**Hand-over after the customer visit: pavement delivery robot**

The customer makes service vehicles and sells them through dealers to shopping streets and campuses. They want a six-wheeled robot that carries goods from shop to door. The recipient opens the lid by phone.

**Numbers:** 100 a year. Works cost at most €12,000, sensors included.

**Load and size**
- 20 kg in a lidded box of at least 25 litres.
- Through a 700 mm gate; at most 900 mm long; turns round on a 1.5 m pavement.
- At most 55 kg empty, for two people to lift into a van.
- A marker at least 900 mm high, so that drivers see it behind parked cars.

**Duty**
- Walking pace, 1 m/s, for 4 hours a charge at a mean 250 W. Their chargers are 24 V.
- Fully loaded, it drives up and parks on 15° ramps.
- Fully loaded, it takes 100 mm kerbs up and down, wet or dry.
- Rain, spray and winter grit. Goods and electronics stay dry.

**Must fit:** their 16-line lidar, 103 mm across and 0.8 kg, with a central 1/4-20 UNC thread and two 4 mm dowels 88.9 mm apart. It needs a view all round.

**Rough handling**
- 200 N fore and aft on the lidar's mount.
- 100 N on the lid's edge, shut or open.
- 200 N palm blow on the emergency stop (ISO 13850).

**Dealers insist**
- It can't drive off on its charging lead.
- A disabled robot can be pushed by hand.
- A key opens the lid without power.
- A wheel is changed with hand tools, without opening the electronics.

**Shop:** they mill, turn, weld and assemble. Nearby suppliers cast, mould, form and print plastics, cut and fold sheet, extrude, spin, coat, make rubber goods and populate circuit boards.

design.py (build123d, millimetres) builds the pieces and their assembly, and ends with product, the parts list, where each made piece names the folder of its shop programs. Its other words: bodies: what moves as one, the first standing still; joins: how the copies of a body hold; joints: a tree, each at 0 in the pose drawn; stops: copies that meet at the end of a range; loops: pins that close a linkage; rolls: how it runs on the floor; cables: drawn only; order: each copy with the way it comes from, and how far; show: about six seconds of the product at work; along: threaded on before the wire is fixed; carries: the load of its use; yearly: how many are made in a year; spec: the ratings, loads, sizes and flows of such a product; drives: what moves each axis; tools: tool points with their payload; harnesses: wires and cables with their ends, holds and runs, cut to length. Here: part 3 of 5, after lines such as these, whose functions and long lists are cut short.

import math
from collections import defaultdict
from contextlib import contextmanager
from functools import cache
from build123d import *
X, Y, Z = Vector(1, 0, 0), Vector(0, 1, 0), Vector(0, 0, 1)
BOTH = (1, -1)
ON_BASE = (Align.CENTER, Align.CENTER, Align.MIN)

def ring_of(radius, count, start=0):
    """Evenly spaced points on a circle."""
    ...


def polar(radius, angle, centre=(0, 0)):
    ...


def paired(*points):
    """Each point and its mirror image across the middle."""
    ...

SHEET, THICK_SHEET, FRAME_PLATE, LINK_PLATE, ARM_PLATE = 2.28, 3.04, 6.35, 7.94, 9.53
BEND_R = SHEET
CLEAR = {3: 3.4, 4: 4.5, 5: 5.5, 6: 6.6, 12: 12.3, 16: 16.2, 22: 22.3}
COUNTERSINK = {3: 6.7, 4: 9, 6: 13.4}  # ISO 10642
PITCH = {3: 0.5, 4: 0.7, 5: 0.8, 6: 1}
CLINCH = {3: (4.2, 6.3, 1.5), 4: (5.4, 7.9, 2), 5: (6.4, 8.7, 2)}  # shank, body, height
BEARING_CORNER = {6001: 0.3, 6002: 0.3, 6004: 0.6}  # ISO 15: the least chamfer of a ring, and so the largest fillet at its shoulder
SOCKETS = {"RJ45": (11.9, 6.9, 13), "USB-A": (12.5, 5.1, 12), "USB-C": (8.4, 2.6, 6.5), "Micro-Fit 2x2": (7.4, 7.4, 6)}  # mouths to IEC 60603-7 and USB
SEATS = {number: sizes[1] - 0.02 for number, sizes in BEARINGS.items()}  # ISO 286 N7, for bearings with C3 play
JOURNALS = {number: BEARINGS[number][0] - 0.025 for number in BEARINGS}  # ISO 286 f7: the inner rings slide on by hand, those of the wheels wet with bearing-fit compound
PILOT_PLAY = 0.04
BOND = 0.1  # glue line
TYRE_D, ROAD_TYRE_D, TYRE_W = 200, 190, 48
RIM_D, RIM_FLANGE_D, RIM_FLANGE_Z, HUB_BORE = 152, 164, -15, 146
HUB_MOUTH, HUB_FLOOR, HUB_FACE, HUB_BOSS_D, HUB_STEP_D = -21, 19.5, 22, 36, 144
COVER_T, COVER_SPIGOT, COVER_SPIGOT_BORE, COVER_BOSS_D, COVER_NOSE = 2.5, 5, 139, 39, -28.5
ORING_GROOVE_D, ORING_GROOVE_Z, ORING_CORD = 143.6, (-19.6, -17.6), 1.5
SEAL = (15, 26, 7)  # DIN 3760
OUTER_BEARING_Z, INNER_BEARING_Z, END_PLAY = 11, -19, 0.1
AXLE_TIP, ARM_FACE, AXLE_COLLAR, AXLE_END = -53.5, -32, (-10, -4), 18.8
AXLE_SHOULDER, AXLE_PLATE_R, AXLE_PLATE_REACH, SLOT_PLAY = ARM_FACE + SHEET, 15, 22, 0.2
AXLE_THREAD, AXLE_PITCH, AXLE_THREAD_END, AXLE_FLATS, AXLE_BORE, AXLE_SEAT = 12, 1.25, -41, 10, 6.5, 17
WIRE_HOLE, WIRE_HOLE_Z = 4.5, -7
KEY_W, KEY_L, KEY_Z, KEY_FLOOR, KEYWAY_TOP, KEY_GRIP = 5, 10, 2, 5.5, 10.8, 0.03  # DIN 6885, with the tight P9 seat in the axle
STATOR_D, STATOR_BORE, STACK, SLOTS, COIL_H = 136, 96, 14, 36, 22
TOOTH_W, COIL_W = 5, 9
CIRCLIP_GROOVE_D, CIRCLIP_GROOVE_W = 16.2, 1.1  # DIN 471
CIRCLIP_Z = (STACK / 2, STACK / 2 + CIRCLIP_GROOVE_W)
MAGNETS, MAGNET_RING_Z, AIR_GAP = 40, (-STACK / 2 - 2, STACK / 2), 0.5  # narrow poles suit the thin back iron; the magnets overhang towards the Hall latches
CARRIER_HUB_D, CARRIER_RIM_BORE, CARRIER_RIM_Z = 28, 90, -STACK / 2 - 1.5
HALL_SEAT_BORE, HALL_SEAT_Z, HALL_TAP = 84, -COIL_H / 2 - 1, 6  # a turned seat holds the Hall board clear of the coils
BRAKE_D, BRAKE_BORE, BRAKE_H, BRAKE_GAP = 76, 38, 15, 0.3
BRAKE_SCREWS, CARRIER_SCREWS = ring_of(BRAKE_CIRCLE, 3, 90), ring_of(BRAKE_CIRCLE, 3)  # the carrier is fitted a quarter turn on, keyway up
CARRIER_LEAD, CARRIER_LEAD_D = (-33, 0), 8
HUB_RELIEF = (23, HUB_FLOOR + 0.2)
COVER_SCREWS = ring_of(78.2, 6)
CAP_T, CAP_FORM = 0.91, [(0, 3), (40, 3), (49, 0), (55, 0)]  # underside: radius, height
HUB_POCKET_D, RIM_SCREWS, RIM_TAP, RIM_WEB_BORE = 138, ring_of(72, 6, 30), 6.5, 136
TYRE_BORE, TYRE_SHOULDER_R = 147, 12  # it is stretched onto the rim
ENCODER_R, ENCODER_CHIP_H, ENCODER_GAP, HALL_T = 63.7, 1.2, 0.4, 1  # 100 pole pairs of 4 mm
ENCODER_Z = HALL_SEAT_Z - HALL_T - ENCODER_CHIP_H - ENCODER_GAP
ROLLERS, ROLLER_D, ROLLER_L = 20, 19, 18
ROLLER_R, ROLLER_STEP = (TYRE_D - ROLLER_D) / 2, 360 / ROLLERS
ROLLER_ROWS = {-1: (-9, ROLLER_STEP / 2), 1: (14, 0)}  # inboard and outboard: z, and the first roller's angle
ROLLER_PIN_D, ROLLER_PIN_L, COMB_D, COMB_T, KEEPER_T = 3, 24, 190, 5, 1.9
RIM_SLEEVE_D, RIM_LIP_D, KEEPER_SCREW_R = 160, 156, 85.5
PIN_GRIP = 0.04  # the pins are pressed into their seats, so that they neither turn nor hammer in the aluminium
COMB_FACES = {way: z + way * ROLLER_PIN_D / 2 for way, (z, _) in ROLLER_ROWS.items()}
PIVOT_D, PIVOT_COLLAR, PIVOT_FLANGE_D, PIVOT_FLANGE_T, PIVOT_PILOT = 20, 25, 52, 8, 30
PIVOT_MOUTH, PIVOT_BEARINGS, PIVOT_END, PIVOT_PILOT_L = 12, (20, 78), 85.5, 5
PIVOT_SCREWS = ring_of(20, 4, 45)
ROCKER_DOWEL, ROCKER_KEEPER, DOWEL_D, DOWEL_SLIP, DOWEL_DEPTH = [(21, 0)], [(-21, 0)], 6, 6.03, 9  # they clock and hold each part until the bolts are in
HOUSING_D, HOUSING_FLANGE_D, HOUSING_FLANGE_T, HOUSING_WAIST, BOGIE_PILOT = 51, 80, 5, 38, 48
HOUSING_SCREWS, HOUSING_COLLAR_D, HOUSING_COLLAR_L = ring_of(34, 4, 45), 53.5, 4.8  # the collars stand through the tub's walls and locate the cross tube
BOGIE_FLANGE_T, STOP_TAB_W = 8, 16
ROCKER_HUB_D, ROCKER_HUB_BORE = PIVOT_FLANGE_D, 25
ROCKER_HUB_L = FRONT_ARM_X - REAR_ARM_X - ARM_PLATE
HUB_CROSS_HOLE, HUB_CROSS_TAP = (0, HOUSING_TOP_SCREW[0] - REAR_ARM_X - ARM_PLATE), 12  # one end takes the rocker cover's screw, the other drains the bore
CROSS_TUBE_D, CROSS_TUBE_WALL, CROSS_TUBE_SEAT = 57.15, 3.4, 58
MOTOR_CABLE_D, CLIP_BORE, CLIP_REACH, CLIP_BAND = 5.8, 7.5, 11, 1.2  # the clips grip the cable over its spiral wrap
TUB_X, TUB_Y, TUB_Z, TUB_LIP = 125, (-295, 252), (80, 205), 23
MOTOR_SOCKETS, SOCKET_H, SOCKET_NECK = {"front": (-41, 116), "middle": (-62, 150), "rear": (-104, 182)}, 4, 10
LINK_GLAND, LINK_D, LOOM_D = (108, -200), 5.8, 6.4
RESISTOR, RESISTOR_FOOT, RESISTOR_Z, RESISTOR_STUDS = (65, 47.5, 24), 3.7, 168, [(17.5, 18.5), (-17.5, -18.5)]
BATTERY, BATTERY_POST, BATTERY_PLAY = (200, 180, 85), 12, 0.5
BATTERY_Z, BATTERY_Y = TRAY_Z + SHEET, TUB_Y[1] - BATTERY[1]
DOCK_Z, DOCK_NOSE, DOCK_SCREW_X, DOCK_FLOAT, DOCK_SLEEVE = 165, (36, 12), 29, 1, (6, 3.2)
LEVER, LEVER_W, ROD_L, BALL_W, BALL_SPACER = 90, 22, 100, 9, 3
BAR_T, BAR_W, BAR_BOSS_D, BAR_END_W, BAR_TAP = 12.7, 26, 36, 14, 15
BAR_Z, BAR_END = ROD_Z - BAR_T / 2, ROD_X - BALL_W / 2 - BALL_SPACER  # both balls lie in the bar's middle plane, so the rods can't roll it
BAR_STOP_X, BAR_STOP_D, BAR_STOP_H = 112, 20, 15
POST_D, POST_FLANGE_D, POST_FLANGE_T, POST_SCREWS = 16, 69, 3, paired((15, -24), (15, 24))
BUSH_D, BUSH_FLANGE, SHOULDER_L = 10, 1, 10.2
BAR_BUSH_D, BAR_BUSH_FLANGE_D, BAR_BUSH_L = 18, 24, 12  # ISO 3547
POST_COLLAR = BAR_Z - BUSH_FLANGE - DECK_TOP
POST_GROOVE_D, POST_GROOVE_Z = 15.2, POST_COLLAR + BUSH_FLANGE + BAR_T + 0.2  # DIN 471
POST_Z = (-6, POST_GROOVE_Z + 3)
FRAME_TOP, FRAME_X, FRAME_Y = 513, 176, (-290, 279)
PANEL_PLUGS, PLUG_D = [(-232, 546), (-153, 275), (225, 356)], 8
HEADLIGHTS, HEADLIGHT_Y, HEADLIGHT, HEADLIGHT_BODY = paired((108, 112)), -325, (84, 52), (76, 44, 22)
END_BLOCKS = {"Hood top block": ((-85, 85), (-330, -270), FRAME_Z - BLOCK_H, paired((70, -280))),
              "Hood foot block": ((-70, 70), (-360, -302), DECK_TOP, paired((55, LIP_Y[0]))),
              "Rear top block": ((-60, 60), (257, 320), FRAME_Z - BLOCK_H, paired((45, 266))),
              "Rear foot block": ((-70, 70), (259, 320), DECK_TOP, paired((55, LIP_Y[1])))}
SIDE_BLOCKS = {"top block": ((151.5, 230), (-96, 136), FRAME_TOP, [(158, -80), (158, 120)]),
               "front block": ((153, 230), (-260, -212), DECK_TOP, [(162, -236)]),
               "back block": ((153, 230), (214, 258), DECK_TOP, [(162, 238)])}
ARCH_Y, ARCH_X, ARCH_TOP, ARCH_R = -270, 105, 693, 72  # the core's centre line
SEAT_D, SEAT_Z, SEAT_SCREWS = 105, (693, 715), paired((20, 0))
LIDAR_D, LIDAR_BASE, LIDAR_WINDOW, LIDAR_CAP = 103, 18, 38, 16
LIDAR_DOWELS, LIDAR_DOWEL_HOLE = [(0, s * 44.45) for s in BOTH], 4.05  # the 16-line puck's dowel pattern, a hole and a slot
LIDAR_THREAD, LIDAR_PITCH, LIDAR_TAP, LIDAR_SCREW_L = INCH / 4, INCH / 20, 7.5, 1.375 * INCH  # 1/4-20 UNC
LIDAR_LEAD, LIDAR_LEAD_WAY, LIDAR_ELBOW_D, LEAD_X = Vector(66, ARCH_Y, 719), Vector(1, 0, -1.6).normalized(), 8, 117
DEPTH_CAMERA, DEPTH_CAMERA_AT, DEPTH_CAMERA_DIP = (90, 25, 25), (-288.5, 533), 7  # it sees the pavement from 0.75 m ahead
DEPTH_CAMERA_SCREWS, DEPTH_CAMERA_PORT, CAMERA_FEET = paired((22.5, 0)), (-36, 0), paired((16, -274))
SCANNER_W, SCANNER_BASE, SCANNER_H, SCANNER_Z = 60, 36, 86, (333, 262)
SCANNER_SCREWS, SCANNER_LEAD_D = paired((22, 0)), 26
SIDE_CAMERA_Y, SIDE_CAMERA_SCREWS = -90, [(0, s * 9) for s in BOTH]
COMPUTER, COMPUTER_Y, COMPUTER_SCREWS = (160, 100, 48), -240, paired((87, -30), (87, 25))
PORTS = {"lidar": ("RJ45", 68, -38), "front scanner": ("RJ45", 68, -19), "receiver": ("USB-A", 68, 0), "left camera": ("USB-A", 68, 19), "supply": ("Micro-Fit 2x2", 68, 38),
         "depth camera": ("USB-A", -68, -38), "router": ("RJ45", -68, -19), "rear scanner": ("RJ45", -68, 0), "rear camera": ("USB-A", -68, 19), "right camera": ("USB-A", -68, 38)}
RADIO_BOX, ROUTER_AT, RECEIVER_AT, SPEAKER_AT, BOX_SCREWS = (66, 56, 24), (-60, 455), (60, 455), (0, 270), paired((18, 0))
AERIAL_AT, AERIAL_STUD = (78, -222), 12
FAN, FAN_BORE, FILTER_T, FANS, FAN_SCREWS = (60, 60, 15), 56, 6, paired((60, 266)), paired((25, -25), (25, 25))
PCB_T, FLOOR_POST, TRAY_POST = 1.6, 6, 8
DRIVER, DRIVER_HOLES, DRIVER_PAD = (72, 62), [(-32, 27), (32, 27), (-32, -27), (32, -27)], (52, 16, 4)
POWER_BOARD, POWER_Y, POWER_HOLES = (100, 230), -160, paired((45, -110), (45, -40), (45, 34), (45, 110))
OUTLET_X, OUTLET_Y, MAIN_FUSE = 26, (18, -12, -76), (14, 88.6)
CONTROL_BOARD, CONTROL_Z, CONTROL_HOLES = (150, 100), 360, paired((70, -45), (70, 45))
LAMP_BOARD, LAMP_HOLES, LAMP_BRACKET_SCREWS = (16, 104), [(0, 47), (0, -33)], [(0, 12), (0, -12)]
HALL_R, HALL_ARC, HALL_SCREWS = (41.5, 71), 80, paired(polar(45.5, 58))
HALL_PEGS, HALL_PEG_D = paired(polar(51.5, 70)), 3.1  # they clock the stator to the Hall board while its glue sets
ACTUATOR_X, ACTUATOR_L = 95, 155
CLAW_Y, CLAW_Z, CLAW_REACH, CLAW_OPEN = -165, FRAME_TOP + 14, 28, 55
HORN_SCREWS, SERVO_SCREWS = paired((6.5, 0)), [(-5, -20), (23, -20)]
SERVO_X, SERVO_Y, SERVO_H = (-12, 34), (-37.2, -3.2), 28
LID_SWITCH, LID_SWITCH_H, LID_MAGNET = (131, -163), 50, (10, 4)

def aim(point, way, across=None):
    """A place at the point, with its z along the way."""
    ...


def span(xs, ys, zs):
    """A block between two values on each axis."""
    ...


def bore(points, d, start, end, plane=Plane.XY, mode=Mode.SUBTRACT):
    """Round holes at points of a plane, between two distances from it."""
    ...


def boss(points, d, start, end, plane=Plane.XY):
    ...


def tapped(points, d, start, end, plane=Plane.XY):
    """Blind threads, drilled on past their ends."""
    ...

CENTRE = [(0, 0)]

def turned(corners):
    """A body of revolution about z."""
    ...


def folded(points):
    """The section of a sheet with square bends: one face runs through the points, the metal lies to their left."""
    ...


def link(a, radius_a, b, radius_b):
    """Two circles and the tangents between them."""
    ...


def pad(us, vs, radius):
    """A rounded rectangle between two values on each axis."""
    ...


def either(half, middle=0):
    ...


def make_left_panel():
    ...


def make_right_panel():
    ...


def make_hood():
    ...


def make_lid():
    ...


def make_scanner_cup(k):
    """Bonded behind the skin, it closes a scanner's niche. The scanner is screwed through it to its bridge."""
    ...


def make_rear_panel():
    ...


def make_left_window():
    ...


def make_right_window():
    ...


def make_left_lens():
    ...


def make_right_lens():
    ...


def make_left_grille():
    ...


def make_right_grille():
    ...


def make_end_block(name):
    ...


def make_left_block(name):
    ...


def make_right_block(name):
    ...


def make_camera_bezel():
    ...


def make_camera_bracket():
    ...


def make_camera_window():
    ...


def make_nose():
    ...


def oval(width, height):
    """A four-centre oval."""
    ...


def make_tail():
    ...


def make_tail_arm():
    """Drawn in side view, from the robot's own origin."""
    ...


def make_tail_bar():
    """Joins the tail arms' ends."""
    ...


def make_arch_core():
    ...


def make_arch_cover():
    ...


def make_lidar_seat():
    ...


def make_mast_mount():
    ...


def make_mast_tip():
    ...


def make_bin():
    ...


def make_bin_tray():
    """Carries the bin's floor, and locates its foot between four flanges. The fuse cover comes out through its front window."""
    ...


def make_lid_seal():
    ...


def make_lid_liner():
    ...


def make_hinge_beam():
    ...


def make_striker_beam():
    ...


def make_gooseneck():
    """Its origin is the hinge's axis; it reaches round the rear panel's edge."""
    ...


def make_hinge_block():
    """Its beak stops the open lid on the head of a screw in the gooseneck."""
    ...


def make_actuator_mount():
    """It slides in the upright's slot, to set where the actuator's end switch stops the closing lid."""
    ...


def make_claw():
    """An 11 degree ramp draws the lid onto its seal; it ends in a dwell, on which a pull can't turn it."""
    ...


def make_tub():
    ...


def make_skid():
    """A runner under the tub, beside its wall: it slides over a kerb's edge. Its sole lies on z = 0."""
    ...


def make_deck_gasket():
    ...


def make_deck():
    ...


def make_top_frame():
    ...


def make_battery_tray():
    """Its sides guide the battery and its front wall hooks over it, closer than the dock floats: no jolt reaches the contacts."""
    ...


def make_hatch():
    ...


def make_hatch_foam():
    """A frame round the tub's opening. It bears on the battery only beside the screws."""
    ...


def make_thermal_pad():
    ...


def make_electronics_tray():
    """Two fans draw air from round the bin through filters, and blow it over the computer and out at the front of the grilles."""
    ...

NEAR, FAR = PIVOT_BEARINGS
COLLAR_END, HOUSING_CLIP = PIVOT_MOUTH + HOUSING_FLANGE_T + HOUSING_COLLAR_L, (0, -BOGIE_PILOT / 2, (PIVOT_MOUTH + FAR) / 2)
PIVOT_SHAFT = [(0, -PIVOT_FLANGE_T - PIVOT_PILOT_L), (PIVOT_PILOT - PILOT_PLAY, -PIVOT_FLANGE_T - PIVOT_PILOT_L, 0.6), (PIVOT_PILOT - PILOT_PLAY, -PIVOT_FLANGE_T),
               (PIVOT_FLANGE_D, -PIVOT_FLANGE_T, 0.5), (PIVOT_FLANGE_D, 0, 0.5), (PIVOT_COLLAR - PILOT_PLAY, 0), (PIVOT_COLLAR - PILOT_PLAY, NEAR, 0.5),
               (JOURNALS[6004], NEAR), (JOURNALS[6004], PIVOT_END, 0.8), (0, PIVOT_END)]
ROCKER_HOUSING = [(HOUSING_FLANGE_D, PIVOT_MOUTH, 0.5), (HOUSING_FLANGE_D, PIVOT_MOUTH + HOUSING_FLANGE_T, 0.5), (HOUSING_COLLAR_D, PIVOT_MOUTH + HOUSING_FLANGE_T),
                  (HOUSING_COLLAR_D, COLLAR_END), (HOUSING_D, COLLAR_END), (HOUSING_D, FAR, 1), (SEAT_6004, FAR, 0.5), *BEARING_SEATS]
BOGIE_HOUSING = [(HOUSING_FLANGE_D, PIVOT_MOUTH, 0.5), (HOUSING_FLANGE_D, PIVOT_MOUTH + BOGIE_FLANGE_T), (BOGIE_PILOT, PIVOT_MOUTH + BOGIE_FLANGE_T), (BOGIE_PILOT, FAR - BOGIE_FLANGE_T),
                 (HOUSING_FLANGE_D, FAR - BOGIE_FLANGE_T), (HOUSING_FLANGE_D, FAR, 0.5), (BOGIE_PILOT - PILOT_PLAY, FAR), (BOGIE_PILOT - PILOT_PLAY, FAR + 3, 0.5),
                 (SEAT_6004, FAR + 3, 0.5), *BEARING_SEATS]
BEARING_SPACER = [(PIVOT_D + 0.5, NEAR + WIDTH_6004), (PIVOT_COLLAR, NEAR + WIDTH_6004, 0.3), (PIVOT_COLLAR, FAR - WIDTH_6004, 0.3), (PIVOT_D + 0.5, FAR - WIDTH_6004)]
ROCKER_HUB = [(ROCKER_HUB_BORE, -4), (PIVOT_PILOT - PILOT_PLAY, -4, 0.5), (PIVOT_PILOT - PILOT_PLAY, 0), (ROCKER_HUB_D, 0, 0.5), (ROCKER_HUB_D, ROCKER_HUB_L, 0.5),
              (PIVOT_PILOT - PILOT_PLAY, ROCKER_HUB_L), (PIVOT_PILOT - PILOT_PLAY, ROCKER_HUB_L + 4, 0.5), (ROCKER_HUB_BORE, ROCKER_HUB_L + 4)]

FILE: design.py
BAR_POST = [(0, POST_Z[0]), (POST_D, POST_Z[0], 0.8), (POST_D, 0), (POST_FLANGE_D, 0, 0.3), (POST_FLANGE_D, POST_FLANGE_T, 0.3), (BAR_BOSS_D, POST_FLANGE_T), (BAR_BOSS_D, POST_COLLAR, 0.3),
            (POST_D, POST_COLLAR), (POST_D, POST_GROOVE_Z), (POST_GROOVE_D, POST_GROOVE_Z), (POST_GROOVE_D, POST_GROOVE_Z + CIRCLIP_GROOVE_W), (POST_D, POST_GROOVE_Z + CIRCLIP_GROOVE_W),
            (POST_D, POST_Z[1], 0.5), (0, POST_Z[1])]
TUBE_END, TUBE_BORE, TUBE_SEAT_D = TUB_X - HOUSING_COLLAR_L - 2 * END_PLAY, CROSS_TUBE_D - 2 * CROSS_TUBE_WALL, HOUSING_D + 2 * PILOT_PLAY
TUBE_HALF = [(CROSS_TUBE_D, TUBE_END), (TUBE_SEAT_D, TUBE_END, 0.6), (TUBE_SEAT_D, TUBE_END - CROSS_TUBE_SEAT), (TUBE_BORE, TUBE_END - CROSS_TUBE_SEAT)]
CROSS_TUBE = TUBE_HALF + [(d, -z, *edge) for d, z, *edge in TUBE_HALF[::-1]]


def make_pivot_shaft():
    with BuildPart() as shaft:
        add(turned(PIVOT_SHAFT))  # ends in M20 x 1 for a KM4 nut
        fillet(shaft.edges().filter_by(GeomType.CIRCLE).sort_by_distance((0, 0, NEAR))[0], BEARING_CORNER[6004])
        for points, d in ((PIVOT_SCREWS, 6), (ROCKER_DOWEL, DOWEL_SLIP), (ROCKER_KEEPER, 4)):
            bore(points, d, -PIVOT_FLANGE_T, 0)
    return shaft.part


def make_rocker_housing():
    with BuildPart() as housing:
        add(turned(ROCKER_HOUSING))
        bore(HOUSING_SCREWS, CLEAR[5], PIVOT_MOUTH, PIVOT_MOUTH + HOUSING_FLANGE_T)
    return housing.part


def stop_tab():
    """What is left of the bogie housing's inner flange: a finger that swings between two stops."""
    with BuildSketch() as outline:
        Circle(HOUSING_D / 2)
        Rectangle(STOP_TAB_W, HOUSING_FLANGE_D / 2 + 2, align=(Align.CENTER, Align.MAX))
        fillet(outline.vertices().filter_by_position(Axis.Y, -HOUSING_D / 2, -1), 6.5)
    return outline.sketch


def make_bogie_housing():
    with BuildPart() as housing:
        add(turned(BOGIE_HOUSING))
        with BuildSketch(Plane.XY.offset(PIVOT_MOUTH)):
            Circle(HOUSING_FLANGE_D)
            add(stop_tab(), mode=Mode.SUBTRACT)
        extrude(amount=BOGIE_FLANGE_T, mode=Mode.SUBTRACT)
        bore(HOUSING_SCREWS, 5, FAR - BOGIE_FLANGE_T, FAR)
        bore(CENTRE, 4, 0, BOGIE_PILOT / 2, Plane(aim(HOUSING_CLIP, Y)))
    return housing.part


def make_bearing_spacer():
    return turned(BEARING_SPACER)


def make_rocker_hub():
    with BuildPart() as hub:
        add(turned(ROCKER_HUB))
        bore(PIVOT_SCREWS, CLEAR[6], 0, ROCKER_HUB_L)
        for start in (0, ROCKER_HUB_L - DOWEL_DEPTH):
            bore(ROCKER_DOWEL, DOWEL_SLIP, start, start + DOWEL_DEPTH)
        tapped(ROCKER_KEEPER, 4, ROCKER_HUB_L, ROCKER_HUB_L - DOWEL_DEPTH)
        bore([HUB_CROSS_HOLE], 4 - PITCH[4], *either(ROCKER_HUB_D / 2), Plane.XZ)
        for s in BOTH:
            bore([HUB_CROSS_HOLE], 4, s * ROCKER_HUB_D, s * (ROCKER_HUB_D / 2 - HUB_CROSS_TAP), Plane.XZ)
    return hub.part


def make_cross_tube():
    """Both rocker housings slide into it, greased, and draw out again with their shafts and nuts."""
    return turned(CROSS_TUBE)


def make_bar_post():
    with BuildPart() as post:
        add(turned(BAR_POST))
        bore(POST_SCREWS, CLEAR[4], 0, POST_FLANGE_T)
    return post.part


def make_differential_bar():
    with BuildPart() as bar:
        with BuildSketch():
            end = [(BAR_STOP_X + 15, -BAR_W / 2), (BAR_END, -BAR_END_W / 2), (BAR_END, BAR_END_W / 2), (BAR_STOP_X + 15, BAR_W / 2)]
            Polygon(*end, *[(-u, -v) for u, v in end], align=None)
            for s in BOTH:
                add(link((0, 0), BAR_BOSS_D / 2, (s * 60, 0), BAR_W / 2 - 2))
        extrude(amount=BAR_T)
        bore(CENTRE, BAR_BUSH_D, 0, BAR_T)
        for s in BOTH:
            tapped([(0, BAR_T / 2)], 6, s * BAR_END, s * (BAR_END - BAR_TAP), Plane.YZ)
    return bar.part


# ---- Hub motor and wheel
CARRIER_SEAT, AXLE_STEP = AXLE_SEAT + 0.03, OUTER_BEARING_Z - END_PLAY
AXLE = [(AXLE_BORE, AXLE_TIP), (AXLE_THREAD, AXLE_TIP, 0.9), (AXLE_THREAD, AXLE_SHOULDER), (JOURNALS[6002], AXLE_SHOULDER, 0.3), (JOURNALS[6002], AXLE_COLLAR[0]),
        (19, AXLE_COLLAR[0]), (19, AXLE_COLLAR[1]), (CARRIER_SEAT, AXLE_COLLAR[1]), (CARRIER_SEAT, CIRCLIP_Z[0]), *((CIRCLIP_GROOVE_D, z) for z in CIRCLIP_Z), (CARRIER_SEAT, CIRCLIP_Z[1]),
        (CARRIER_SEAT, AXLE_STEP, 0.6), (JOURNALS[6001], AXLE_STEP), (JOURNALS[6001], AXLE_END, 0.6), (0, AXLE_END), (0, AXLE_COLLAR[1]), (AXLE_BORE, AXLE_COLLAR[1])]
HUB_SHELL = [(HUB_BORE, HUB_MOUTH, 0.8), (RIM_FLANGE_D, HUB_MOUTH, 0.4), (RIM_FLANGE_D, RIM_FLANGE_Z, 0.4), (RIM_D, RIM_FLANGE_Z), (RIM_D, HUB_FACE, 1.5), (0, HUB_FACE), (0, HUB_RELIEF[1]),
             HUB_RELIEF, (HUB_RELIEF[0], OUTER_BEARING_Z + 8), (SEATS[6001], OUTER_BEARING_Z + 8), (SEATS[6001], OUTER_BEARING_Z, 0.5), (HUB_STEP_D, OUTER_BEARING_Z),
             (HUB_STEP_D, MAGNET_RING_Z[1]), (HUB_BORE, MAGNET_RING_Z[1])]

SPIGOT_D, SPIGOT_Z = HUB_BORE - PILOT_PLAY, HUB_MOUTH + COVER_SPIGOT
HUB_COVER = [(SEAL[1], COVER_NOSE, 0.5), (33, COVER_NOSE), (43, HUB_MOUTH - COVER_T), (RIM_FLANGE_D, HUB_MOUTH - COVER_T, 0.5), (RIM_FLANGE_D, HUB_MOUTH), (SPIGOT_D, HUB_MOUTH),
             (SPIGOT_D, ORING_GROOVE_Z[0]), (ORING_GROOVE_D, ORING_GROOVE_Z[0]), (ORING_GROOVE_D, ORING_GROOVE_Z[1]), (SPIGOT_D, ORING_GROOVE_Z[1]), (SPIGOT_D, SPIGOT_Z, 0.4),
             (COVER_BOSS_D, SPIGOT_Z), (COVER_BOSS_D, AXLE_COLLAR[0], 0.5), (SEATS[6002], AXLE_COLLAR[0], 0.5), (SEATS[6002], INNER_BEARING_Z), (SEAL[1], INNER_BEARING_Z)]
STATOR_CARRIER = [(AXLE_SEAT, AXLE_COLLAR[1], 0.3), (HALL_SEAT_BORE, AXLE_COLLAR[1]), (HALL_SEAT_BORE, HALL_SEAT_Z, 0.5), (STATOR_BORE + 3, HALL_SEAT_Z), (STATOR_BORE + 3, -STACK / 2),
                  (STATOR_BORE - PILOT_PLAY, -STACK / 2), (STATOR_BORE - PILOT_PLAY, STACK / 2, 0.6), (AXLE_SEAT, STACK / 2)]


def make_axle():
    with BuildPart() as axle:
        add(turned(AXLE))
        for s in BOTH:
            add(span((s * AXLE_FLATS / 2, s * AXLE_THREAD), either(AXLE_THREAD), (AXLE_TIP, AXLE_SHOULDER)), mode=Mode.SUBTRACT)
        with BuildSketch(Plane.XZ.offset(-KEY_FLOOR)), Locations((0, KEY_Z)):
            SlotOverall(KEY_L, KEY_W - KEY_GRIP, rotation=90)
        extrude(amount=-KEY_W, mode=Mode.SUBTRACT)
        bore([(0, WIRE_HOLE_Z)], WIRE_HOLE, -AXLE_SEAT, AXLE_SEAT, Plane.XZ)
    return axle.part


def annular_pocket(inner, outer, start, end):
    add(turned([(inner, start), (outer, start), (outer, end), (inner, end)]), mode=Mode.SUBTRACT)


def make_hub_shell():
    with BuildPart() as shell:
        add(turned(HUB_SHELL))
        annular_pocket(HUB_BOSS_D, HUB_POCKET_D, OUTER_BEARING_Z, HUB_FLOOR)
        tapped(RIM_SCREWS, 3, HUB_FACE, HUB_FACE - RIM_TAP)
        bore(COVER_SCREWS, 3, HUB_MOUTH, RIM_FLANGE_Z)
        bore(BRAKE_SCREWS, CLEAR[3], HUB_FLOOR, HUB_FACE)
    return shell.part


def make_hub_cover():
    with BuildPart() as cover:
        add(turned(HUB_COVER))
        annular_pocket(COVER_BOSS_D, COVER_SPIGOT_BORE, HUB_MOUTH, SPIGOT_Z)
        bore(COVER_SCREWS, CLEAR[3], HUB_MOUTH - COVER_T, HUB_MOUTH)
    return cover.part


SEAT_TAPS = [(v, -u) for u, v in HALL_SCREWS]


def rim_relief():
    """Leaves the Hall board's seat standing, and lets the phase leads over the rest of the rim."""
    start = HALL_ARC / 2 + 10
    with BuildSketch() as relief:
        SlotArc(Edge.make_circle((HALL_SEAT_BORE + STATOR_BORE) / 4, start_angle=start, end_angle=360 - start), 15)
    return relief.sketch


def make_stator_carrier():
    with BuildPart() as carrier:
        add(turned(STATOR_CARRIER))
        with BuildSketch(Plane.XY.offset(HALL_SEAT_Z)):
            add(rim_relief())
        extrude(amount=CARRIER_RIM_Z - HALL_SEAT_Z, mode=Mode.SUBTRACT)
        tapped(SEAT_TAPS, 3, HALL_SEAT_Z, HALL_SEAT_Z + HALL_TAP)
        annular_pocket(CARRIER_HUB_D, CARRIER_RIM_BORE, 0, STACK)
        add(span((0, KEYWAY_TOP), either(KEY_W / 2), either(STACK)), mode=Mode.SUBTRACT)
        bore(CARRIER_SCREWS, CLEAR[3], -STACK, 0)
        bore([CARRIER_LEAD], CARRIER_LEAD_D, -STACK, 0)
    return carrier.part


def make_hub_cap():
    with BuildPart() as cap:
        with BuildSketch(Plane.XZ):
            Polygon(*CAP_FORM, *[(r, z + CAP_T) for r, z in CAP_FORM[::-1]], align=None)
        revolve(axis=Axis.Z)
    return cap.part


def make_rim_ring():
    """Squeezes a road tyre against the shell's flange."""
    with BuildPart() as ring:
        Cylinder(RIM_FLANGE_D / 2, SHEET, align=ON_BASE)
        bore(CENTRE, RIM_WEB_BORE, 0, SHEET)
        bore(RIM_SCREWS, CLEAR[3], 0, SHEET)
    return ring.part


INNER_COMB, OUTER_COMB, RIM_SEAT_D = COMB_FACES[-1], COMB_FACES[1], RIM_D + 2 * PILOT_PLAY
RIM_WAIST = (INNER_COMB + COMB_T, OUTER_COMB - COMB_T)
ROLLER_RIM = [(RIM_SEAT_D, RIM_FLANGE_Z + 0.5, 0.5), (RIM_LIP_D, RIM_FLANGE_Z + 0.5, 0.4), (RIM_LIP_D, INNER_COMB), (COMB_D, INNER_COMB, 0.3), (COMB_D, RIM_WAIST[0]),
              *((RIM_SLEEVE_D, z) for z in RIM_WAIST), (COMB_D, RIM_WAIST[1]), (COMB_D, OUTER_COMB, 0.3), (RIM_LIP_D, OUTER_COMB), (RIM_LIP_D, HUB_FACE + SHEET, 0.8),
              (RIM_WEB_BORE, HUB_FACE + SHEET), (RIM_WEB_BORE, HUB_FACE), (RIM_SEAT_D, HUB_FACE)]


def roller_notch():
    return pad(either(ROLLER_D / 2 + 0.7, ROLLER_R), either(ROLLER_L / 2 + 0.3), 3.3)


def pin_seat():
    with BuildSketch() as seat, Locations((ROLLER_R, 0)):
        SlotCenterToCenter(ROLLER_PIN_L, ROLLER_PIN_D - PIN_GRIP, rotation=90)
    return seat.sketch


def keeper_screws(start=0):
    return ring_of(KEEPER_SCREW_R, ROLLERS // 2, start + ROLLER_STEP / 2)


def make_roller_rim():
    """It slides onto a hub shell and is screwed to its face. The rollers' pins lie in the teeth of its two combs."""
    with BuildPart() as rim:
        add(turned(ROLLER_RIM))
        for way, (_, start) in ROLLER_ROWS.items():
            for cut, depth in ((roller_notch(), COMB_T), (pin_seat(), ROLLER_PIN_D)):
                with BuildSketch(Plane.XY.offset(COMB_FACES[way])), PolarLocations(0, ROLLERS, start):
                    add(cut)
                extrude(amount=-way * depth, mode=Mode.SUBTRACT)
            bore(keeper_screws(start), 3, COMB_FACES[way], COMB_FACES[way] - way * COMB_T)
        bore(RIM_SCREWS, CLEAR[3], HUB_FACE, HUB_FACE + SHEET)
    return rim.part


def make_roller_keeper():
    notch = roller_notch()
    with BuildPart() as keeper:
        with BuildSketch():
            Circle(COMB_D / 2)
            Circle((RIM_LIP_D + SLOT_PLAY) / 2, mode=Mode.SUBTRACT)
            with PolarLocations(0, ROLLERS):
                add(notch, mode=Mode.SUBTRACT)
        extrude(amount=KEEPER_T)
        bore(keeper_screws(), CLEAR[3], 0, KEEPER_T)
    return keeper.part


def make_roller():
    """A barrel whose crown lies on the wheel's circle."""
    half, bore_r = ROLLER_L / 2, ROLLER_PIN_D / 2 + 0.03
    end = math.sqrt((TYRE_D / 2) ** 2 - half**2) - ROLLER_R
    with BuildPart() as roller:
        with BuildSketch(Plane.XZ) as section:
            with BuildLine():
                Polyline((end, half), (bore_r, half), (bore_r, -half), (end, -half))
                ThreePointArc((end, -half), (ROLLER_D / 2, 0), (end, half))
            make_face()
            fillet(section.vertices().group_by(Axis.X)[-1], 2)
        revolve(axis=Axis.Z)
    return roller.part


def make_road_tyre():
    """A smooth tread with round shoulders."""
    with BuildPart() as tyre:
        with BuildSketch(Plane.XZ) as section:
            with Locations((TYRE_BORE / 2, 0)):
                Rectangle((ROAD_TYRE_D - TYRE_BORE) / 2, TYRE_W - 2, align=(Align.MIN, Align.CENTER))
            fillet(section.vertices().group_by(Axis.X)[-1], TYRE_SHOULDER_R)
        revolve(axis=Axis.Z)
        bore(CENTRE, RIM_FLANGE_D + 1, -TYRE_W, RIM_FLANGE_Z)
    return tyre.part


# ---- Bare circuit boards
def bare_board(size, holes):
    with BuildPart() as board:
        with BuildSketch():
            RectangleRounded(*size, 2)
        extrude(amount=PCB_T)
        bore(holes, 3.2, 0, PCB_T)
    return board.part


def make_motor_driver():
    return bare_board(DRIVER, DRIVER_HOLES)


def make_power_board():
    with BuildPart() as board:
        add(bare_board(POWER_BOARD, POWER_HOLES))
        bore(paired(MAIN_FUSE), 2.4, 0, PCB_T)  # the fuse holders' pegs
    return board.part


def make_control_board():
    return bare_board(CONTROL_BOARD, CONTROL_HOLES)


def make_lamp_board():
    return bare_board(LAMP_BOARD, LAMP_HOLES)


def make_hall_board():
    with BuildPart() as board:
        with BuildSketch():
            Circle(HALL_R[1])
            Circle(HALL_R[0], mode=Mode.SUBTRACT)
            Polygon((0, 0), polar(STATOR_D, 90 - HALL_ARC / 2), polar(STATOR_D, 90 + HALL_ARC / 2), align=None, mode=Mode.INTERSECT)
        extrude(amount=HALL_T)
        bore(HALL_PEGS + HALL_SCREWS, 3.2, 0, HALL_T)
    return board.part


# ---- Bought parts
def tube(outside, inside, start, end):
    return turned([(inside, start), (outside, start), (outside, end), (inside, end)])


def hexagon(flats, start, end, mode=Mode.ADD):
    with BuildSketch(Plane.XY.offset(start)) as outline:
        RegularPolygon(flats / 2, 6, major_radius=False)
    extrude(outline.sketch, end - start, mode=mode)


# Head diameter, head height and key size
HEADS = {"ISO7380": {3: (5.7, 1.65, 2), 4: (7.6, 2.2, 2.5), 5: (9.5, 2.75, 3), 6: (10.5, 3.3, 4)}, "ISO4762": {5: (8.5, 5, 4), 6: (10, 6, 5)}, "ISO10642": {3: (COUNTERSINK[3], 1.86, 2), 4: (COUNTERSINK[4], 2.48, 2.5), 6: (COUNTERSINK[6], 3.7, 4)},
         "ASME B18.3": {LIDAR_THREAD: (11.1, 3.35, 4)}}


def make_screw(standard, d, length):
    head, high, key = HEADS[standard][d]
    button = [(d, 0), (head, 0), (head, 0.15 * high), (0.8 * head, 0.65 * high), (0.45 * head, high), (0, high)]
    top = {"ISO4762": [(d, 0), (head, 0), (head, high, 0.08 * d), (0, high)], "ISO10642": [(d, -high), (head, 0), (0, 0)]}.get(standard, button)
    with BuildPart() as screw:
        add(turned([(0, -length), (d, -length, 0.11 * d), *top]))
        hexagon(key, top[-1][1] - 0.55 * high, top[-1][1], Mode.SUBTRACT)
    return screw.part


def make_nut(flats, d, height):
    with BuildPart() as nut:
        hexagon(flats, 0, height)
        bore(CENTRE, d, 0, height)
    return nut.part


def make_axle_nut():
    with BuildPart() as nut:
        add(turned([(0, 0), (26, 0), (26, 1.8), (18, 3.4), (0, 3.4)]))
        hexagon(18, 0, 12)
        bore(CENTRE, AXLE_THREAD, 0, 12)
    return nut.part


def make_circlip(groove):
    inner = groove / 2
    with BuildPart() as ring:
        with BuildSketch():
            with Locations((0, 0.45)):
                Circle(inner + 1.85)
            with Locations((0, -inner)):
                Rectangle(10.1, inner)
            Circle(inner + 3.8, mode=Mode.INTERSECT)
            Circle(inner, mode=Mode.SUBTRACT)
            Rectangle(3.3, 2 * inner, align=(Align.CENTER, Align.MAX), mode=Mode.SUBTRACT)
        extrude(amount=1)
        bore(paired((3.35, -inner - 1.5)), 1.7, 0, 1)
    return ring.part


def make_corner_sealer():
    """Fills the seam and both bend reliefs of a corner of the tub, and bridges the lips under the gasket. The inside lies towards +x, +y."""
    (low, top), corner = TUB_Z, BEND_R + SHEET
    with BuildPart() as bead:
        with BuildSketch(Plane.XY.offset(low + 1.4)):
            Polygon((1.4, 1.4), (8.6, 1.4), (1.4, 8.6), align=None)
        extrude(amount=top - low - 1.4)
        add(span((-8, corner), (-8, corner), (top - SHEET, top)))
        for plane, way in ((Plane.YZ, 1), (Plane.XZ, -1)):
            with BuildSketch(plane.offset(way * corner)):
                add(folded([(-TUB_LIP, top - SHEET), (0, top - SHEET), (0, low), (20, low)]))
            extrude(amount=way * 20, mode=Mode.SUBTRACT)
        for xs, ys in (((0, SHEET), (0, 20)), ((0, 20), (0, SHEET))):
            add(span(xs, ys, (low + corner + 2, top - corner - 2)), mode=Mode.SUBTRACT)
    return bead.part


def make_clinch_nut(d):
    shank, body, high = CLINCH[d]
    return turned([(d, -0.9), (shank, -0.9), (shank, 0), (body, 0), (body, high), (d, high)])


def make_standoff(d, length, reach):
    with BuildPart() as standoff:
        hexagon({3: 5.5, 4: 7}[d], 0, length)
        boss(CENTRE, d, -reach, 0)
        bore(CENTRE, d, length - 11, length)
    return standoff.part


def make_shoulder_screw(d, thread, reach):
    with BuildPart() as screw:
        add(turned([(0, -reach), (thread, -reach, 0.6), (thread, 0), (d - 0.03, 0), (d - 0.03, SHOULDER_L), (1.63 * d, SHOULDER_L), (1.63 * d, SHOULDER_L + 0.7 * d, 0.5), (0, SHOULDER_L + 0.7 * d)]))
        hexagon(d / 2, SHOULDER_L + 0.3 * d, SHOULDER_L + 0.7 * d, Mode.SUBTRACT)
    return screw.part


def make_bush(shaft, outside, flange, length):
    return turned([(shaft + PILOT_PLAY, BUSH_FLANGE), (flange, BUSH_FLANGE), (flange, 0), (outside, 0), (outside, BUSH_FLANGE - length, 0.4), (shaft + PILOT_PLAY, BUSH_FLANGE - length)])


def make_slot_nut():
    with BuildPart() as nut:
        with BuildSketch(Plane.YZ):
            Polygon((-2.9, 1), (-2.9, 0), (-5.5, 0), (-5.5, -1), (-3.2, -3.3), (3.2, -3.3), (5.5, -1), (5.5, 0), (2.9, 0), (2.9, 1), align=None)
        extrude(amount=5, both=True)
        bore(CENTRE, 5, -4, 1)
    return nut.part


def make_inner_ring(outside, inside, width, corner):
    return turned([(inside, 0, corner), (outside, 0), (outside, width), (inside, width, corner)])


def make_pivot_nut():
    with BuildPart() as nut:
        add(turned([(PIVOT_D, 0), (26, 0), (32, 1.7), (32, 6), (PIVOT_D, 6)]))
        with PolarLocations(16, 4):
            Box(4, 4, 12, mode=Mode.SUBTRACT)
    return nut.part


def make_dust_cap(d):
    return turned([(0, 1.2), (d - 6, 1.2), (d + 0.08, -0.4), (d + 0.08, -5.4, 0.5), (d - 4, -5.4), (d - 4, -0.6), (0, -0.6)])


def make_lip_seal(shaft, outside, width):
    return turned([(shaft + 3, 0), (outside, 0, 0.4), (outside, width, 0.4), (outside - 3, width), (outside - 3, 2), (shaft + 4.2, 2), (shaft + 4.8, width - 0.4), (shaft + 3, width - 0.4), (shaft, 5), (shaft + 3, 2)])


def make_o_ring():
    with BuildPart() as ring:
        Torus((ORING_GROOVE_D + HUB_BORE) / 4, ORING_CORD / 2)
    return ring.part


def make_key():
    with BuildPart() as key:
        with BuildSketch():
            SlotOverall(KEY_L, KEY_W)
        extrude(amount=KEY_W)
    return key.part


def make_stator():
    with BuildPart() as stator:
        with BuildSketch():
            Circle(STATOR_D / 2)
            with PolarLocations(STATOR_D / 2 - 1, SLOTS, start_angle=90 + 180 / SLOTS):
                Rectangle(6, 3, mode=Mode.SUBTRACT)
            Circle(STATOR_D / 2 - 2.5, mode=Mode.SUBTRACT)
            Circle(STATOR_BORE / 2 + 5)
            with PolarLocations((STATOR_D + STATOR_BORE) / 4, SLOTS, start_angle=90):
                Rectangle(17, TOOTH_W)
            Circle(STATOR_BORE / 2, mode=Mode.SUBTRACT)
        extrude(amount=STACK / 2, both=True)
        with BuildPart(mode=Mode.PRIVATE) as coil:
            with BuildSketch(Plane.YZ.offset(STATOR_BORE / 2 + 5.5)):
                RectangleRounded(COIL_W, COIL_H, 4)
            extrude(amount=11)
        with PolarLocations(0, SLOTS, start_angle=90):
            add(coil.part)
        boss(HALL_PEGS, HALL_PEG_D, -STACK / 2, HALL_SEAT_Z - HALL_T - 1)
    return stator.part


def make_encoder_ring():
    """A pressed cup that carries the magnetic track."""
    inner, outer = either(5, 2 * ENCODER_R)
    seat = COVER_SPIGOT_BORE - 2 * BOND
    return turned([(seat, HUB_MOUTH, 0.2), (seat, ENCODER_Z - 0.8), (outer, ENCODER_Z - 0.8), (outer, ENCODER_Z), (inner, ENCODER_Z), (inner, ENCODER_Z - 1.3),
                   (COVER_SPIGOT_BORE - 1, ENCODER_Z - 1.3), (COVER_SPIGOT_BORE - 1, HUB_MOUTH)])


def make_magnet_ring():
    with BuildPart() as ring:
        with BuildSketch(Plane.XY.offset(MAGNET_RING_Z[0])):
            Circle(HUB_BORE / 2 - 0.02)
            Circle(STATOR_D / 2 + AIR_GAP, mode=Mode.SUBTRACT)
            with PolarLocations(STATOR_D / 2 + AIR_GAP, MAGNETS):
                Rectangle(4, 2.5, mode=Mode.SUBTRACT)
        extrude(amount=MAGNET_RING_Z[1] - MAGNET_RING_Z[0])
    return ring.part


def make_brake_part(start, end):
    with BuildPart() as part:
        add(tube(BRAKE_D, BRAKE_BORE, start, end))
        bore(BRAKE_SCREWS, 3, start, start + 7)
    return part.part


ROD_END_H, BALL_D = 30, 12.7


def make_rod_end():
    with BuildPart() as end:
        Cylinder(9, 6.75)
        boss(CENTRE, 10, 8, ROD_END_H, Plane.YZ)
        with BuildSketch(Plane.YZ.offset(ROD_END_H)):
            RegularPolygon(5.5, 6, major_radius=False)
        extrude(amount=-5)
        bore(CENTRE, 6, ROD_END_H - 12, ROD_END_H, Plane.YZ)
        Sphere(BALL_D / 2 + 0.03, mode=Mode.SUBTRACT)
    return end.part


def make_rod_ball():
    with BuildPart() as ball:
        Sphere(BALL_D / 2)
        Box(2 * BALL_D, 2 * BALL_D, BALL_W, mode=Mode.INTERSECT)
        bore(CENTRE, 6, -BALL_W, BALL_W)
    return ball.part


def make_cable_clip():
    """The screw stands on its origin, the cable runs along y."""
    axis = (CLIP_REACH, CLIP_BORE / 2 + CLIP_BAND)
    with BuildPart() as clip:
        with BuildSketch(Plane.XZ):
            Polygon((-5, 0), (CLIP_REACH, 0), (CLIP_REACH, 2 * CLIP_BAND), (-5, 2 * CLIP_BAND), align=None)
            with Locations(axis):
                Circle(axis[1])
                Circle(CLIP_BORE / 2, mode=Mode.SUBTRACT)
        extrude(amount=5, both=True)
        bore(CENTRE, 4.4, 0, 2 * CLIP_BAND)
    return clip.part


def make_tie_mount():
    with BuildPart() as mount:
        Box(19, 19, 1.5, align=ON_BASE)
        Box(5, 9, 4.5, align=ON_BASE)
        add(span(either(3), either(2.2), (1.5, 3.3)), mode=Mode.SUBTRACT)
    return mount.part


def make_gland():
    with BuildPart() as gland:
        hexagon(15, 0, 3.5)
        add(turned([(0, -8), (12, -8), (12, 5.5), (16, 5.5), (16, 19, 2), (0, 19)]))
        bore(CENTRE, LINK_D, -8, 19)
    return gland.part


def make_grommet(hole, lip, sheet):
    way = hole - 4
    return turned([(way, -2, 0.8), (lip, -2, 0.8), (lip, 0), (hole, 0), (hole, sheet), (lip, sheet), (lip, sheet + 2, 0.8), (way, sheet + 2, 0.8)])


def make_panel_plug():
    return turned([(0, -6), (PLUG_D - 1, -6), (PLUG_D + 1.2, -3.8), (PLUG_D + 0.2, -3.4), (PLUG_D + 0.2, 0), (PLUG_D + 2, 0), (PLUG_D + 2, 1, 0.7), (0, 1)])


def make_panel_unit(d, behind, front):
    """A round unit held by a nut on its threaded neck; the panel's face is z = 0."""
    return turned([(0, -behind), (d, -behind), (d, 0), *front, (0, front[-1][1])])


def make_stop_button():
    return make_panel_unit(22, 36, [(29.5, 0), (29.5, 11), (22, 11), (22, 20), (40, 22), (40, 33), (30, 38), (14, 39)])


def make_key_switch():
    with BuildPart() as switch:
        add(make_panel_unit(22, 36, [(29.5, 0), (29.5, 18, 2), (16, 18), (16, 20)]))
        add(span(either(1), either(5), (12, 20)), mode=Mode.SUBTRACT)
    return switch.part


def make_release_lock():
    with BuildPart() as lock:
        add(make_panel_unit(16, 14, [(20, 0), (20, 18, 1), (12, 18), (12, 20)]))
        add(span(either(0.8), either(4), (12, 20)), mode=Mode.SUBTRACT)
    return lock.part


def make_tail_lamp():
    return make_panel_unit(12, 14, [(29.5, 0), (29.5, 16), (24, 20), (12, 22)])


def make_rear_camera():
    with BuildPart() as camera:
        add(make_panel_unit(12, 14, [(20, 0), (20, 19, 1), (12, 19), (6, 21)]))
        bore(CENTRE, 8.2, -14, -7)  # M8 socket, IEC 61076-2-104
        boss(CENTRE, 5, -7, -14)
    return camera.part


def make_charge_socket():
    return make_panel_unit(16, 10, [(21, 0), (21, 2), (19, 2), (19, 13, 1)])


def make_motor_socket():
    return make_panel_unit(16, SOCKET_NECK, [(21, 0), (21, 2), (17, 2), (17, SOCKET_H), (13, SOCKET_H), (13, SOCKET_H - 10), (10, SOCKET_H - 10), (10, SOCKET_H)])


def make_tub_vent():
    return make_panel_unit(12, 8, [(17, 0), (17, 5, 1.5)])


def make_lid_switch():
    return make_panel_unit(12, 12, [(16, 0), (16, 3), (12, 3), (12, LID_SWITCH_H, 0.5)])


HEADLIGHT_DEPTH = TUB_Y[0] - HEADLIGHT_Y


def make_headlight():
    """Its bezel lies on z = 0, its stem is held in the tub's front wall."""
    with BuildPart() as lamp:
        extrude(oval(*HEADLIGHT), 3, dir=Z)
        extrude(oval(*HEADLIGHT_BODY[:2]), HEADLIGHT_BODY[2], dir=-Z)
        boss(CENTRE, 22, -HEADLIGHT_DEPTH, -HEADLIGHT_BODY[2])
        boss(CENTRE, 12, -HEADLIGHT_DEPTH - 9, -HEADLIGHT_DEPTH)
        for z, (width, height) in ((-14, (44, 20)), (-7, (63, 34)), (3, (74, 43))):
            with BuildSketch(Plane.XY.offset(z)):
                Ellipse(width / 2, height / 2)
        loft(mode=Mode.SUBTRACT)
        with Locations((0, 0, -14)), GridLocations(14, 0, 3, 1):
            add(turned([(0, 0), (11, 0), (12, 7), (9, 10), (0, 11.5)]))
    return lamp.part


def make_headlight_lens():
    with BuildPart() as lens:
        extrude(oval(HEADLIGHT[0] - 4, HEADLIGHT[1] - 4), 3, dir=Z)
        fillet(lens.edges().group_by(Axis.Z)[-1], 2)
    return lens.part


def socket(kind, at, top):
    with Locations((*at, top)):
        Box(*SOCKETS[kind], align=(Align.CENTER, Align.CENTER, Align.MAX), mode=Mode.SUBTRACT)


def case(size, radius, screws=()):
    """A housing that stands on z = 0, tapped M3 underneath."""
    with BuildPart() as box:
        with BuildSketch():
            RectangleRounded(*size[:2], radius)
        extrude(amount=size[2])
        if screws:
            bore(screws, 3, 0, 7)
    return box.part


def make_computer():
    with BuildPart() as computer:
        add(case(COMPUTER, 4))
        add(case((COMPUTER[0] + 28, COMPUTER[1], 2), 4))
        bore(COMPUTER_SCREWS, CLEAR[4], 0, 2)
        with Locations((0, 0, COMPUTER[2])), GridLocations(9, 0, 12, 1):
            Box(6, COMPUTER[1], 24, mode=Mode.SUBTRACT)
        for kind, *at in PORTS.values():
            socket(kind, at, COMPUTER[2])
        with Locations(aim((COMPUTER[0] / 2, 0, COMPUTER[2] / 2), -X, Y)):  # the spare port, for service
            Box(*SOCKETS["USB-A"], align=ON_BASE, mode=Mode.SUBTRACT)
    return computer.part


def make_router():
    with BuildPart() as router:
        add(case(RADIO_BOX, 3, BOX_SCREWS))
        socket("RJ45", (0, -12), RADIO_BOX[2])
        boss([(14, 12), (-14, 12)], 9, -RADIO_BOX[0] / 2 - 28, -RADIO_BOX[0] / 2, Plane.YZ)  # stub aerials
    return router.part


def make_receiver():
    with BuildPart() as receiver:
        add(case(RADIO_BOX, 3, BOX_SCREWS))
        socket("USB-C", (-12, -12), RADIO_BOX[2])
        bore([(AERIAL_AT[0] - RECEIVER_AT[0], 10)], 6.4, RADIO_BOX[2] - 4, RADIO_BOX[2])
    return receiver.part


def make_speaker():
    with BuildPart() as speaker:
        add(turned([(0, 0), (52, 0), (52, 20, 1), (44, 20), (16, 14), (0, 16)]))
        bore(BOX_SCREWS, 3, 0, 7)
    return speaker.part


def make_aerial():
    return make_panel_unit(12, AERIAL_STUD, [(50, 0), (48, 15, 3)])


def make_depth_camera():
    """Its face lies on z = 0."""
    back = -DEPTH_CAMERA[2]
    with BuildPart() as camera:
        with BuildSketch():
            SlotOverall(*DEPTH_CAMERA[:2])
        extrude(amount=back)
        fillet(camera.edges().group_by(Axis.Z)[-1], 2)
        bore(paired((11, 0), (27, 0)), 9, -1.5, 0)
        bore(DEPTH_CAMERA_SCREWS, 3, back, back + 7)
        socket("USB-C", DEPTH_CAMERA_PORT, back + SOCKETS["USB-C"][2])
    return camera.part


def make_fan():
    with BuildPart() as fan:
        add(case(FAN, 4))
        bore(CENTRE, FAN_BORE + 1, 0, FAN[2])
        bore(FAN_SCREWS, CLEAR[3], 0, FAN[2])
        boss(CENTRE, 26, 0, FAN[2] - 1)
        with PolarLocations(20, 4, 45):
            Box(20, 3, 2, align=ON_BASE)
        with Locations((0, 0, 8.5)), PolarLocations(19, 7):
            Box(16, 13, 1, rotation=(45, 0, 0))
    return fan.part


def make_fan_filter():
    """Its frame covers the fan's nuts."""
    with BuildPart() as frame:
        add(case((*FAN[:2], FILTER_T), 4))
        bore(CENTRE, FAN_BORE, 0, FILTER_T)
        with Locations((0, 0, FILTER_T - 1.5)), GridLocations(0, 7, 1, 7):
            Box(FAN_BORE + 1, 1.5, 1.5, align=ON_BASE)
        bore(FAN_SCREWS, CLINCH[3][1] + 1, 0, 4)
    return frame.part


def make_brake_resistor():
    with BuildPart() as resistor:
        add(case((*RESISTOR[:2], RESISTOR_FOOT), 1))
        Box(RESISTOR[0], RESISTOR[2], RESISTOR[2], align=ON_BASE)
        boss([(0, RESISTOR[2] / 2)], 4, *either(RESISTOR[0] / 2 + 10), Plane.YZ)
        bore(RESISTOR_STUDS, CLEAR[4], 0, RESISTOR_FOOT)
    return resistor.part


def make_side_camera():
    with BuildPart() as camera:
        add(case((24, 28, 28), 2, SIDE_CAMERA_SCREWS))
        boss([(0, 14)], 15, 12, 34, Plane.YZ)
    return camera.part


def make_scanner_base():
    """Its back lies on z = 0; y is up."""
    with BuildPart() as base:
        with BuildSketch(Plane.XZ), Locations((0, SCANNER_W / 2)):
            RectangleRounded(SCANNER_W, SCANNER_W, 4)
        extrude(amount=SCANNER_BASE / 2, both=True)
        bore(SCANNER_SCREWS, 3, 0, 7)
        boss(CENTRE, 14, -8, 0)
    return base.part


def make_scanner_head():
    high = SCANNER_H - SCANNER_BASE
    return turned([(0, 0), (SCANNER_W - 1, 0), (SCANNER_W - 1, 12), (SCANNER_W - 3, 13), (SCANNER_W - 10, high, 2.5), (0, high)])


def make_lidar_base():
    """Its lead leaves through a moulded elbow, below the window."""
    lead = LIDAR_LEAD - Vector(0, ARCH_Y, SEAT_Z[1])
    with BuildPart() as base:
        add(turned([(0, 0), (LIDAR_D, 0, 0.8), (LIDAR_D, LIDAR_BASE, 0.8), (0, LIDAR_BASE)]))
        with BuildSketch(Plane(aim(lead, LIDAR_LEAD_WAY))):
            Circle(LIDAR_ELBOW_D / 2)
        sweep(path=Edge.make_tangent_arc(lead, -LIDAR_LEAD_WAY, (LIDAR_D / 2 - 2, 0, LIDAR_BASE - 5)))
        bore(CENTRE, LIDAR_THREAD, 0, LIDAR_TAP)
        bore(LIDAR_DOWELS[:1], LIDAR_DOWEL_HOLE, 0, 6)
        with BuildSketch(), Locations(LIDAR_DOWELS[1]):
            SlotCenterToCenter(1, LIDAR_DOWEL_HOLE, rotation=90)
        extrude(amount=6, mode=Mode.SUBTRACT)
    return base.part


def make_lidar_cap():
    return turned([(0, 0), (LIDAR_D, 0, 0.8), (LIDAR_D, LIDAR_CAP - 1, 1.5), (0, LIDAR_CAP)])


def make_battery():
    with BuildPart() as battery:
        add(case(BATTERY, 6))
        chamfer(battery.edges().group_by(Axis.Z)[0] + battery.edges().group_by(Axis.Z)[-1], 2)
        add(span(either(DOCK_NOSE[0] / 2 + 0.2), (-BATTERY[1] / 2, 12.5 - BATTERY[1] / 2), either(DOCK_NOSE[1] / 2 + 0.2, DOCK_Z - BATTERY_Z)), mode=Mode.SUBTRACT)
        add(span(either(45), (BATTERY[1] / 2 - 14, BATTERY[1] / 2), (45, 68)), mode=Mode.SUBTRACT)  # grip
    return battery.part


DOCK_H = 14


def make_battery_dock():
    with BuildPart() as dock:
        add(case((2 * DOCK_SCREW_X + 12, 18, 3), 3))
        add(case((42, 18, DOCK_H), 2))
        add(span(either(DOCK_NOSE[0] / 2), either(DOCK_NOSE[1] / 2), (-SHEET - 12, 0)))
        chamfer(dock.edges().group_by(Axis.Z)[0], 2.5)
        bore(paired((DOCK_SCREW_X, 0)), DOCK_SLEEVE[0] + 2 * DOCK_FLOAT, 0, 3)
    return dock.part


def actuator_eye(z):
    boss([(0, z)], 12, *either(4.7), Plane.YZ)
    bore([(0, z)], 6.05, *either(8), Plane.YZ)


def make_actuator_case():
    with BuildPart() as actuator:
        add(turned([(0, 2), (8, 2), (8, 10), (24, 10, 1), (24, 50, 1), (20, 50), (20, ACTUATOR_L - 26, 1), (9.1, ACTUATOR_L - 26), (9.1, ACTUATOR_L - 96), (0, ACTUATOR_L - 96)]))
        actuator_eye(0)
    return actuator.part


def make_actuator_rod():
    with BuildPart() as rod:
        boss(CENTRE, 9, ACTUATOR_L - 96, ACTUATOR_L - 2)
        actuator_eye(ACTUATOR_L)
    return rod.part


def make_servo_case():
    """It stands on z = 0; its horn looks along y."""
    with BuildPart() as servo:
        with BuildSketch(Plane.XZ.offset(-SERVO_Y[1])):
            add(pad(SERVO_X, (0, SERVO_H), 3))
        extrude(amount=SERVO_Y[1] - SERVO_Y[0])
        bore(SERVO_SCREWS, 3, 0, 7)
        bore([(0, CLAW_Z - FRAME_TOP)], 6.06, 3, 12, Plane.XZ)
    return servo.part


def make_servo_horn():
    with BuildPart() as horn:
        add(turned([(0, 0), (20, 0), (20, 3), (6, 3), (6, 12), (0, 12)]))
        bore(HORN_SCREWS, 3, 0, 3)
    return horn.part

# ---- List of pieces
PIECES, MAKERS = {}, {}
ALU, SHEET_ALU, PROFILE_ALU, STEEL = "aluminium 6061-T6", "aluminium 5052-H32", "aluminium 6063-T6", "alloy steel 42CrMo4"
WHITE, BLACK, ANODISED, POWDER, BRIGHT = "#f2f2f4 paint", "#101112 plastic", "#1b1c1e anodised", "#17181a paint", "aluminium"


def made(name, material, finish, maker, *sizes, **more):
    PIECES[name] = {"folder": name.lower().replace(" ", "_"), "material": material, "finish": finish, **more}
    MAKERS[name] = (maker, sizes)


def bought(name, what, maker, *sizes, **more):
    PIECES[name] = {"bought": what, **more}
    MAKERS[name] = (maker, sizes)
    return name


def unit(name, what, material, finish, grams, maker, *sizes, **more):
    return bought(name, what, maker, *sizes, material=material, finish=finish, grams=grams, **more)


def thread(d, start, end, points=CENTRE, pitch=None, male=False):
    return [{"male": male, "d": d, "pitch": pitch or PITCH[d], "from": [u, v, start], "to": [u, v, end]} for u, v in points]


def stud(d, length, pitch=None):
    return thread(d, 0, -length, pitch=pitch, male=True)


made("Left panel", "ABS", WHITE, make_left_panel)
made("Right panel", "ABS", WHITE, make_right_panel)
made("Hood", "PC", "#08090a plastic", make_hood)
made("Lid", "ABS", WHITE, make_lid)
made("Hood cup", "PA12", BLACK, make_scanner_cup, 0)
made("Rear cup", "PA12", BLACK, make_scanner_cup, 1)
made("Rear panel", "ASA", BLACK, make_rear_panel)
made("Left window", "PC", "#1e2022 plastic", make_left_window)
made("Right window", "PC", "#1e2022 plastic", make_right_window)
made("Left lens", "PC", "#a9a7b0 plastic", make_left_lens)
made("Right lens", "PC", "#a9a7b0 plastic", make_right_lens)
made("Left grille", "PA12", "#4a4b4d plastic", make_left_grille)
made("Right grille", "PA12", "#4a4b4d plastic", make_right_grille)
for block_name in END_BLOCKS:
    made(block_name, "ASA", "dark grey plastic", make_end_block, block_name)
for block_name in SIDE_BLOCKS:
    made(f"Left {block_name}", "ASA", "dark grey plastic", make_left_block, block_name)
    made(f"Right {block_name}", "ASA", "dark grey plastic", make_right_block, block_name)
made("Camera bezel", "PA12", "#66686b plastic", make_camera_bezel)
made("Camera window", "acrylic", "clear", make_camera_window)
made("Camera bracket", "PA12", "dark grey plastic", make_camera_bracket)
made("Nose", "ASA", BLACK, make_nose)
made("Tail", "ASA", BLACK, make_tail)
made("Tail arm", ALU, ANODISED, make_tail_arm)
made("Tail bar", ALU, ANODISED, make_tail_bar)
made("Arch core", PROFILE_ALU, ANODISED, make_arch_core)
made("Arch cover", "PA12", WHITE, make_arch_cover)
made("Lidar seat", ALU, ANODISED, make_lidar_seat)
made("Mast mount", "PA12", "#b9babd paint", make_mast_mount)
made("Mast tip", "PA12", "white plastic", make_mast_tip)
made("Bin", "HDPE", "grey plastic", make_bin)
made("Bin tray", SHEET_ALU, BRIGHT, make_bin_tray)
made("Lid seal", "foam", "black rubber", make_lid_seal)
made("Lid liner", "ABS", "light grey plastic", make_lid_liner)
made("Hinge beam", "ASA", "dark grey plastic", make_hinge_beam)
made("Striker beam", "PA12", "dark grey plastic", make_striker_beam)
made("Gooseneck", ALU, ANODISED, make_gooseneck)
made("Hinge block", ALU, ANODISED, make_hinge_block)
made("Actuator mount", ALU, ANODISED, make_actuator_mount)
made("Claw", "stainless steel 304", "stainless steel", make_claw)
made("Tub", SHEET_ALU, POWDER, make_tub)
made("Skid", "HDPE", BLACK, make_skid)
made("Deck gasket", "foam", "black rubber", make_deck_gasket)  # closed-cell EPDM, like all the foam but the lid seal
made("Deck", SHEET_ALU, ANODISED, make_deck)
made("Top frame", ALU, ANODISED, make_top_frame)
made("Battery tray", SHEET_ALU, BRIGHT, make_battery_tray)
made("Hatch", SHEET_ALU, ANODISED, make_hatch)
made("Hatch foam", "foam", "black rubber", make_hatch_foam)
made("Thermal pad", "silicone", "#7fa3c8 plastic", make_thermal_pad)
made("Electronics tray", SHEET_ALU, BRIGHT, make_electronics_tray)
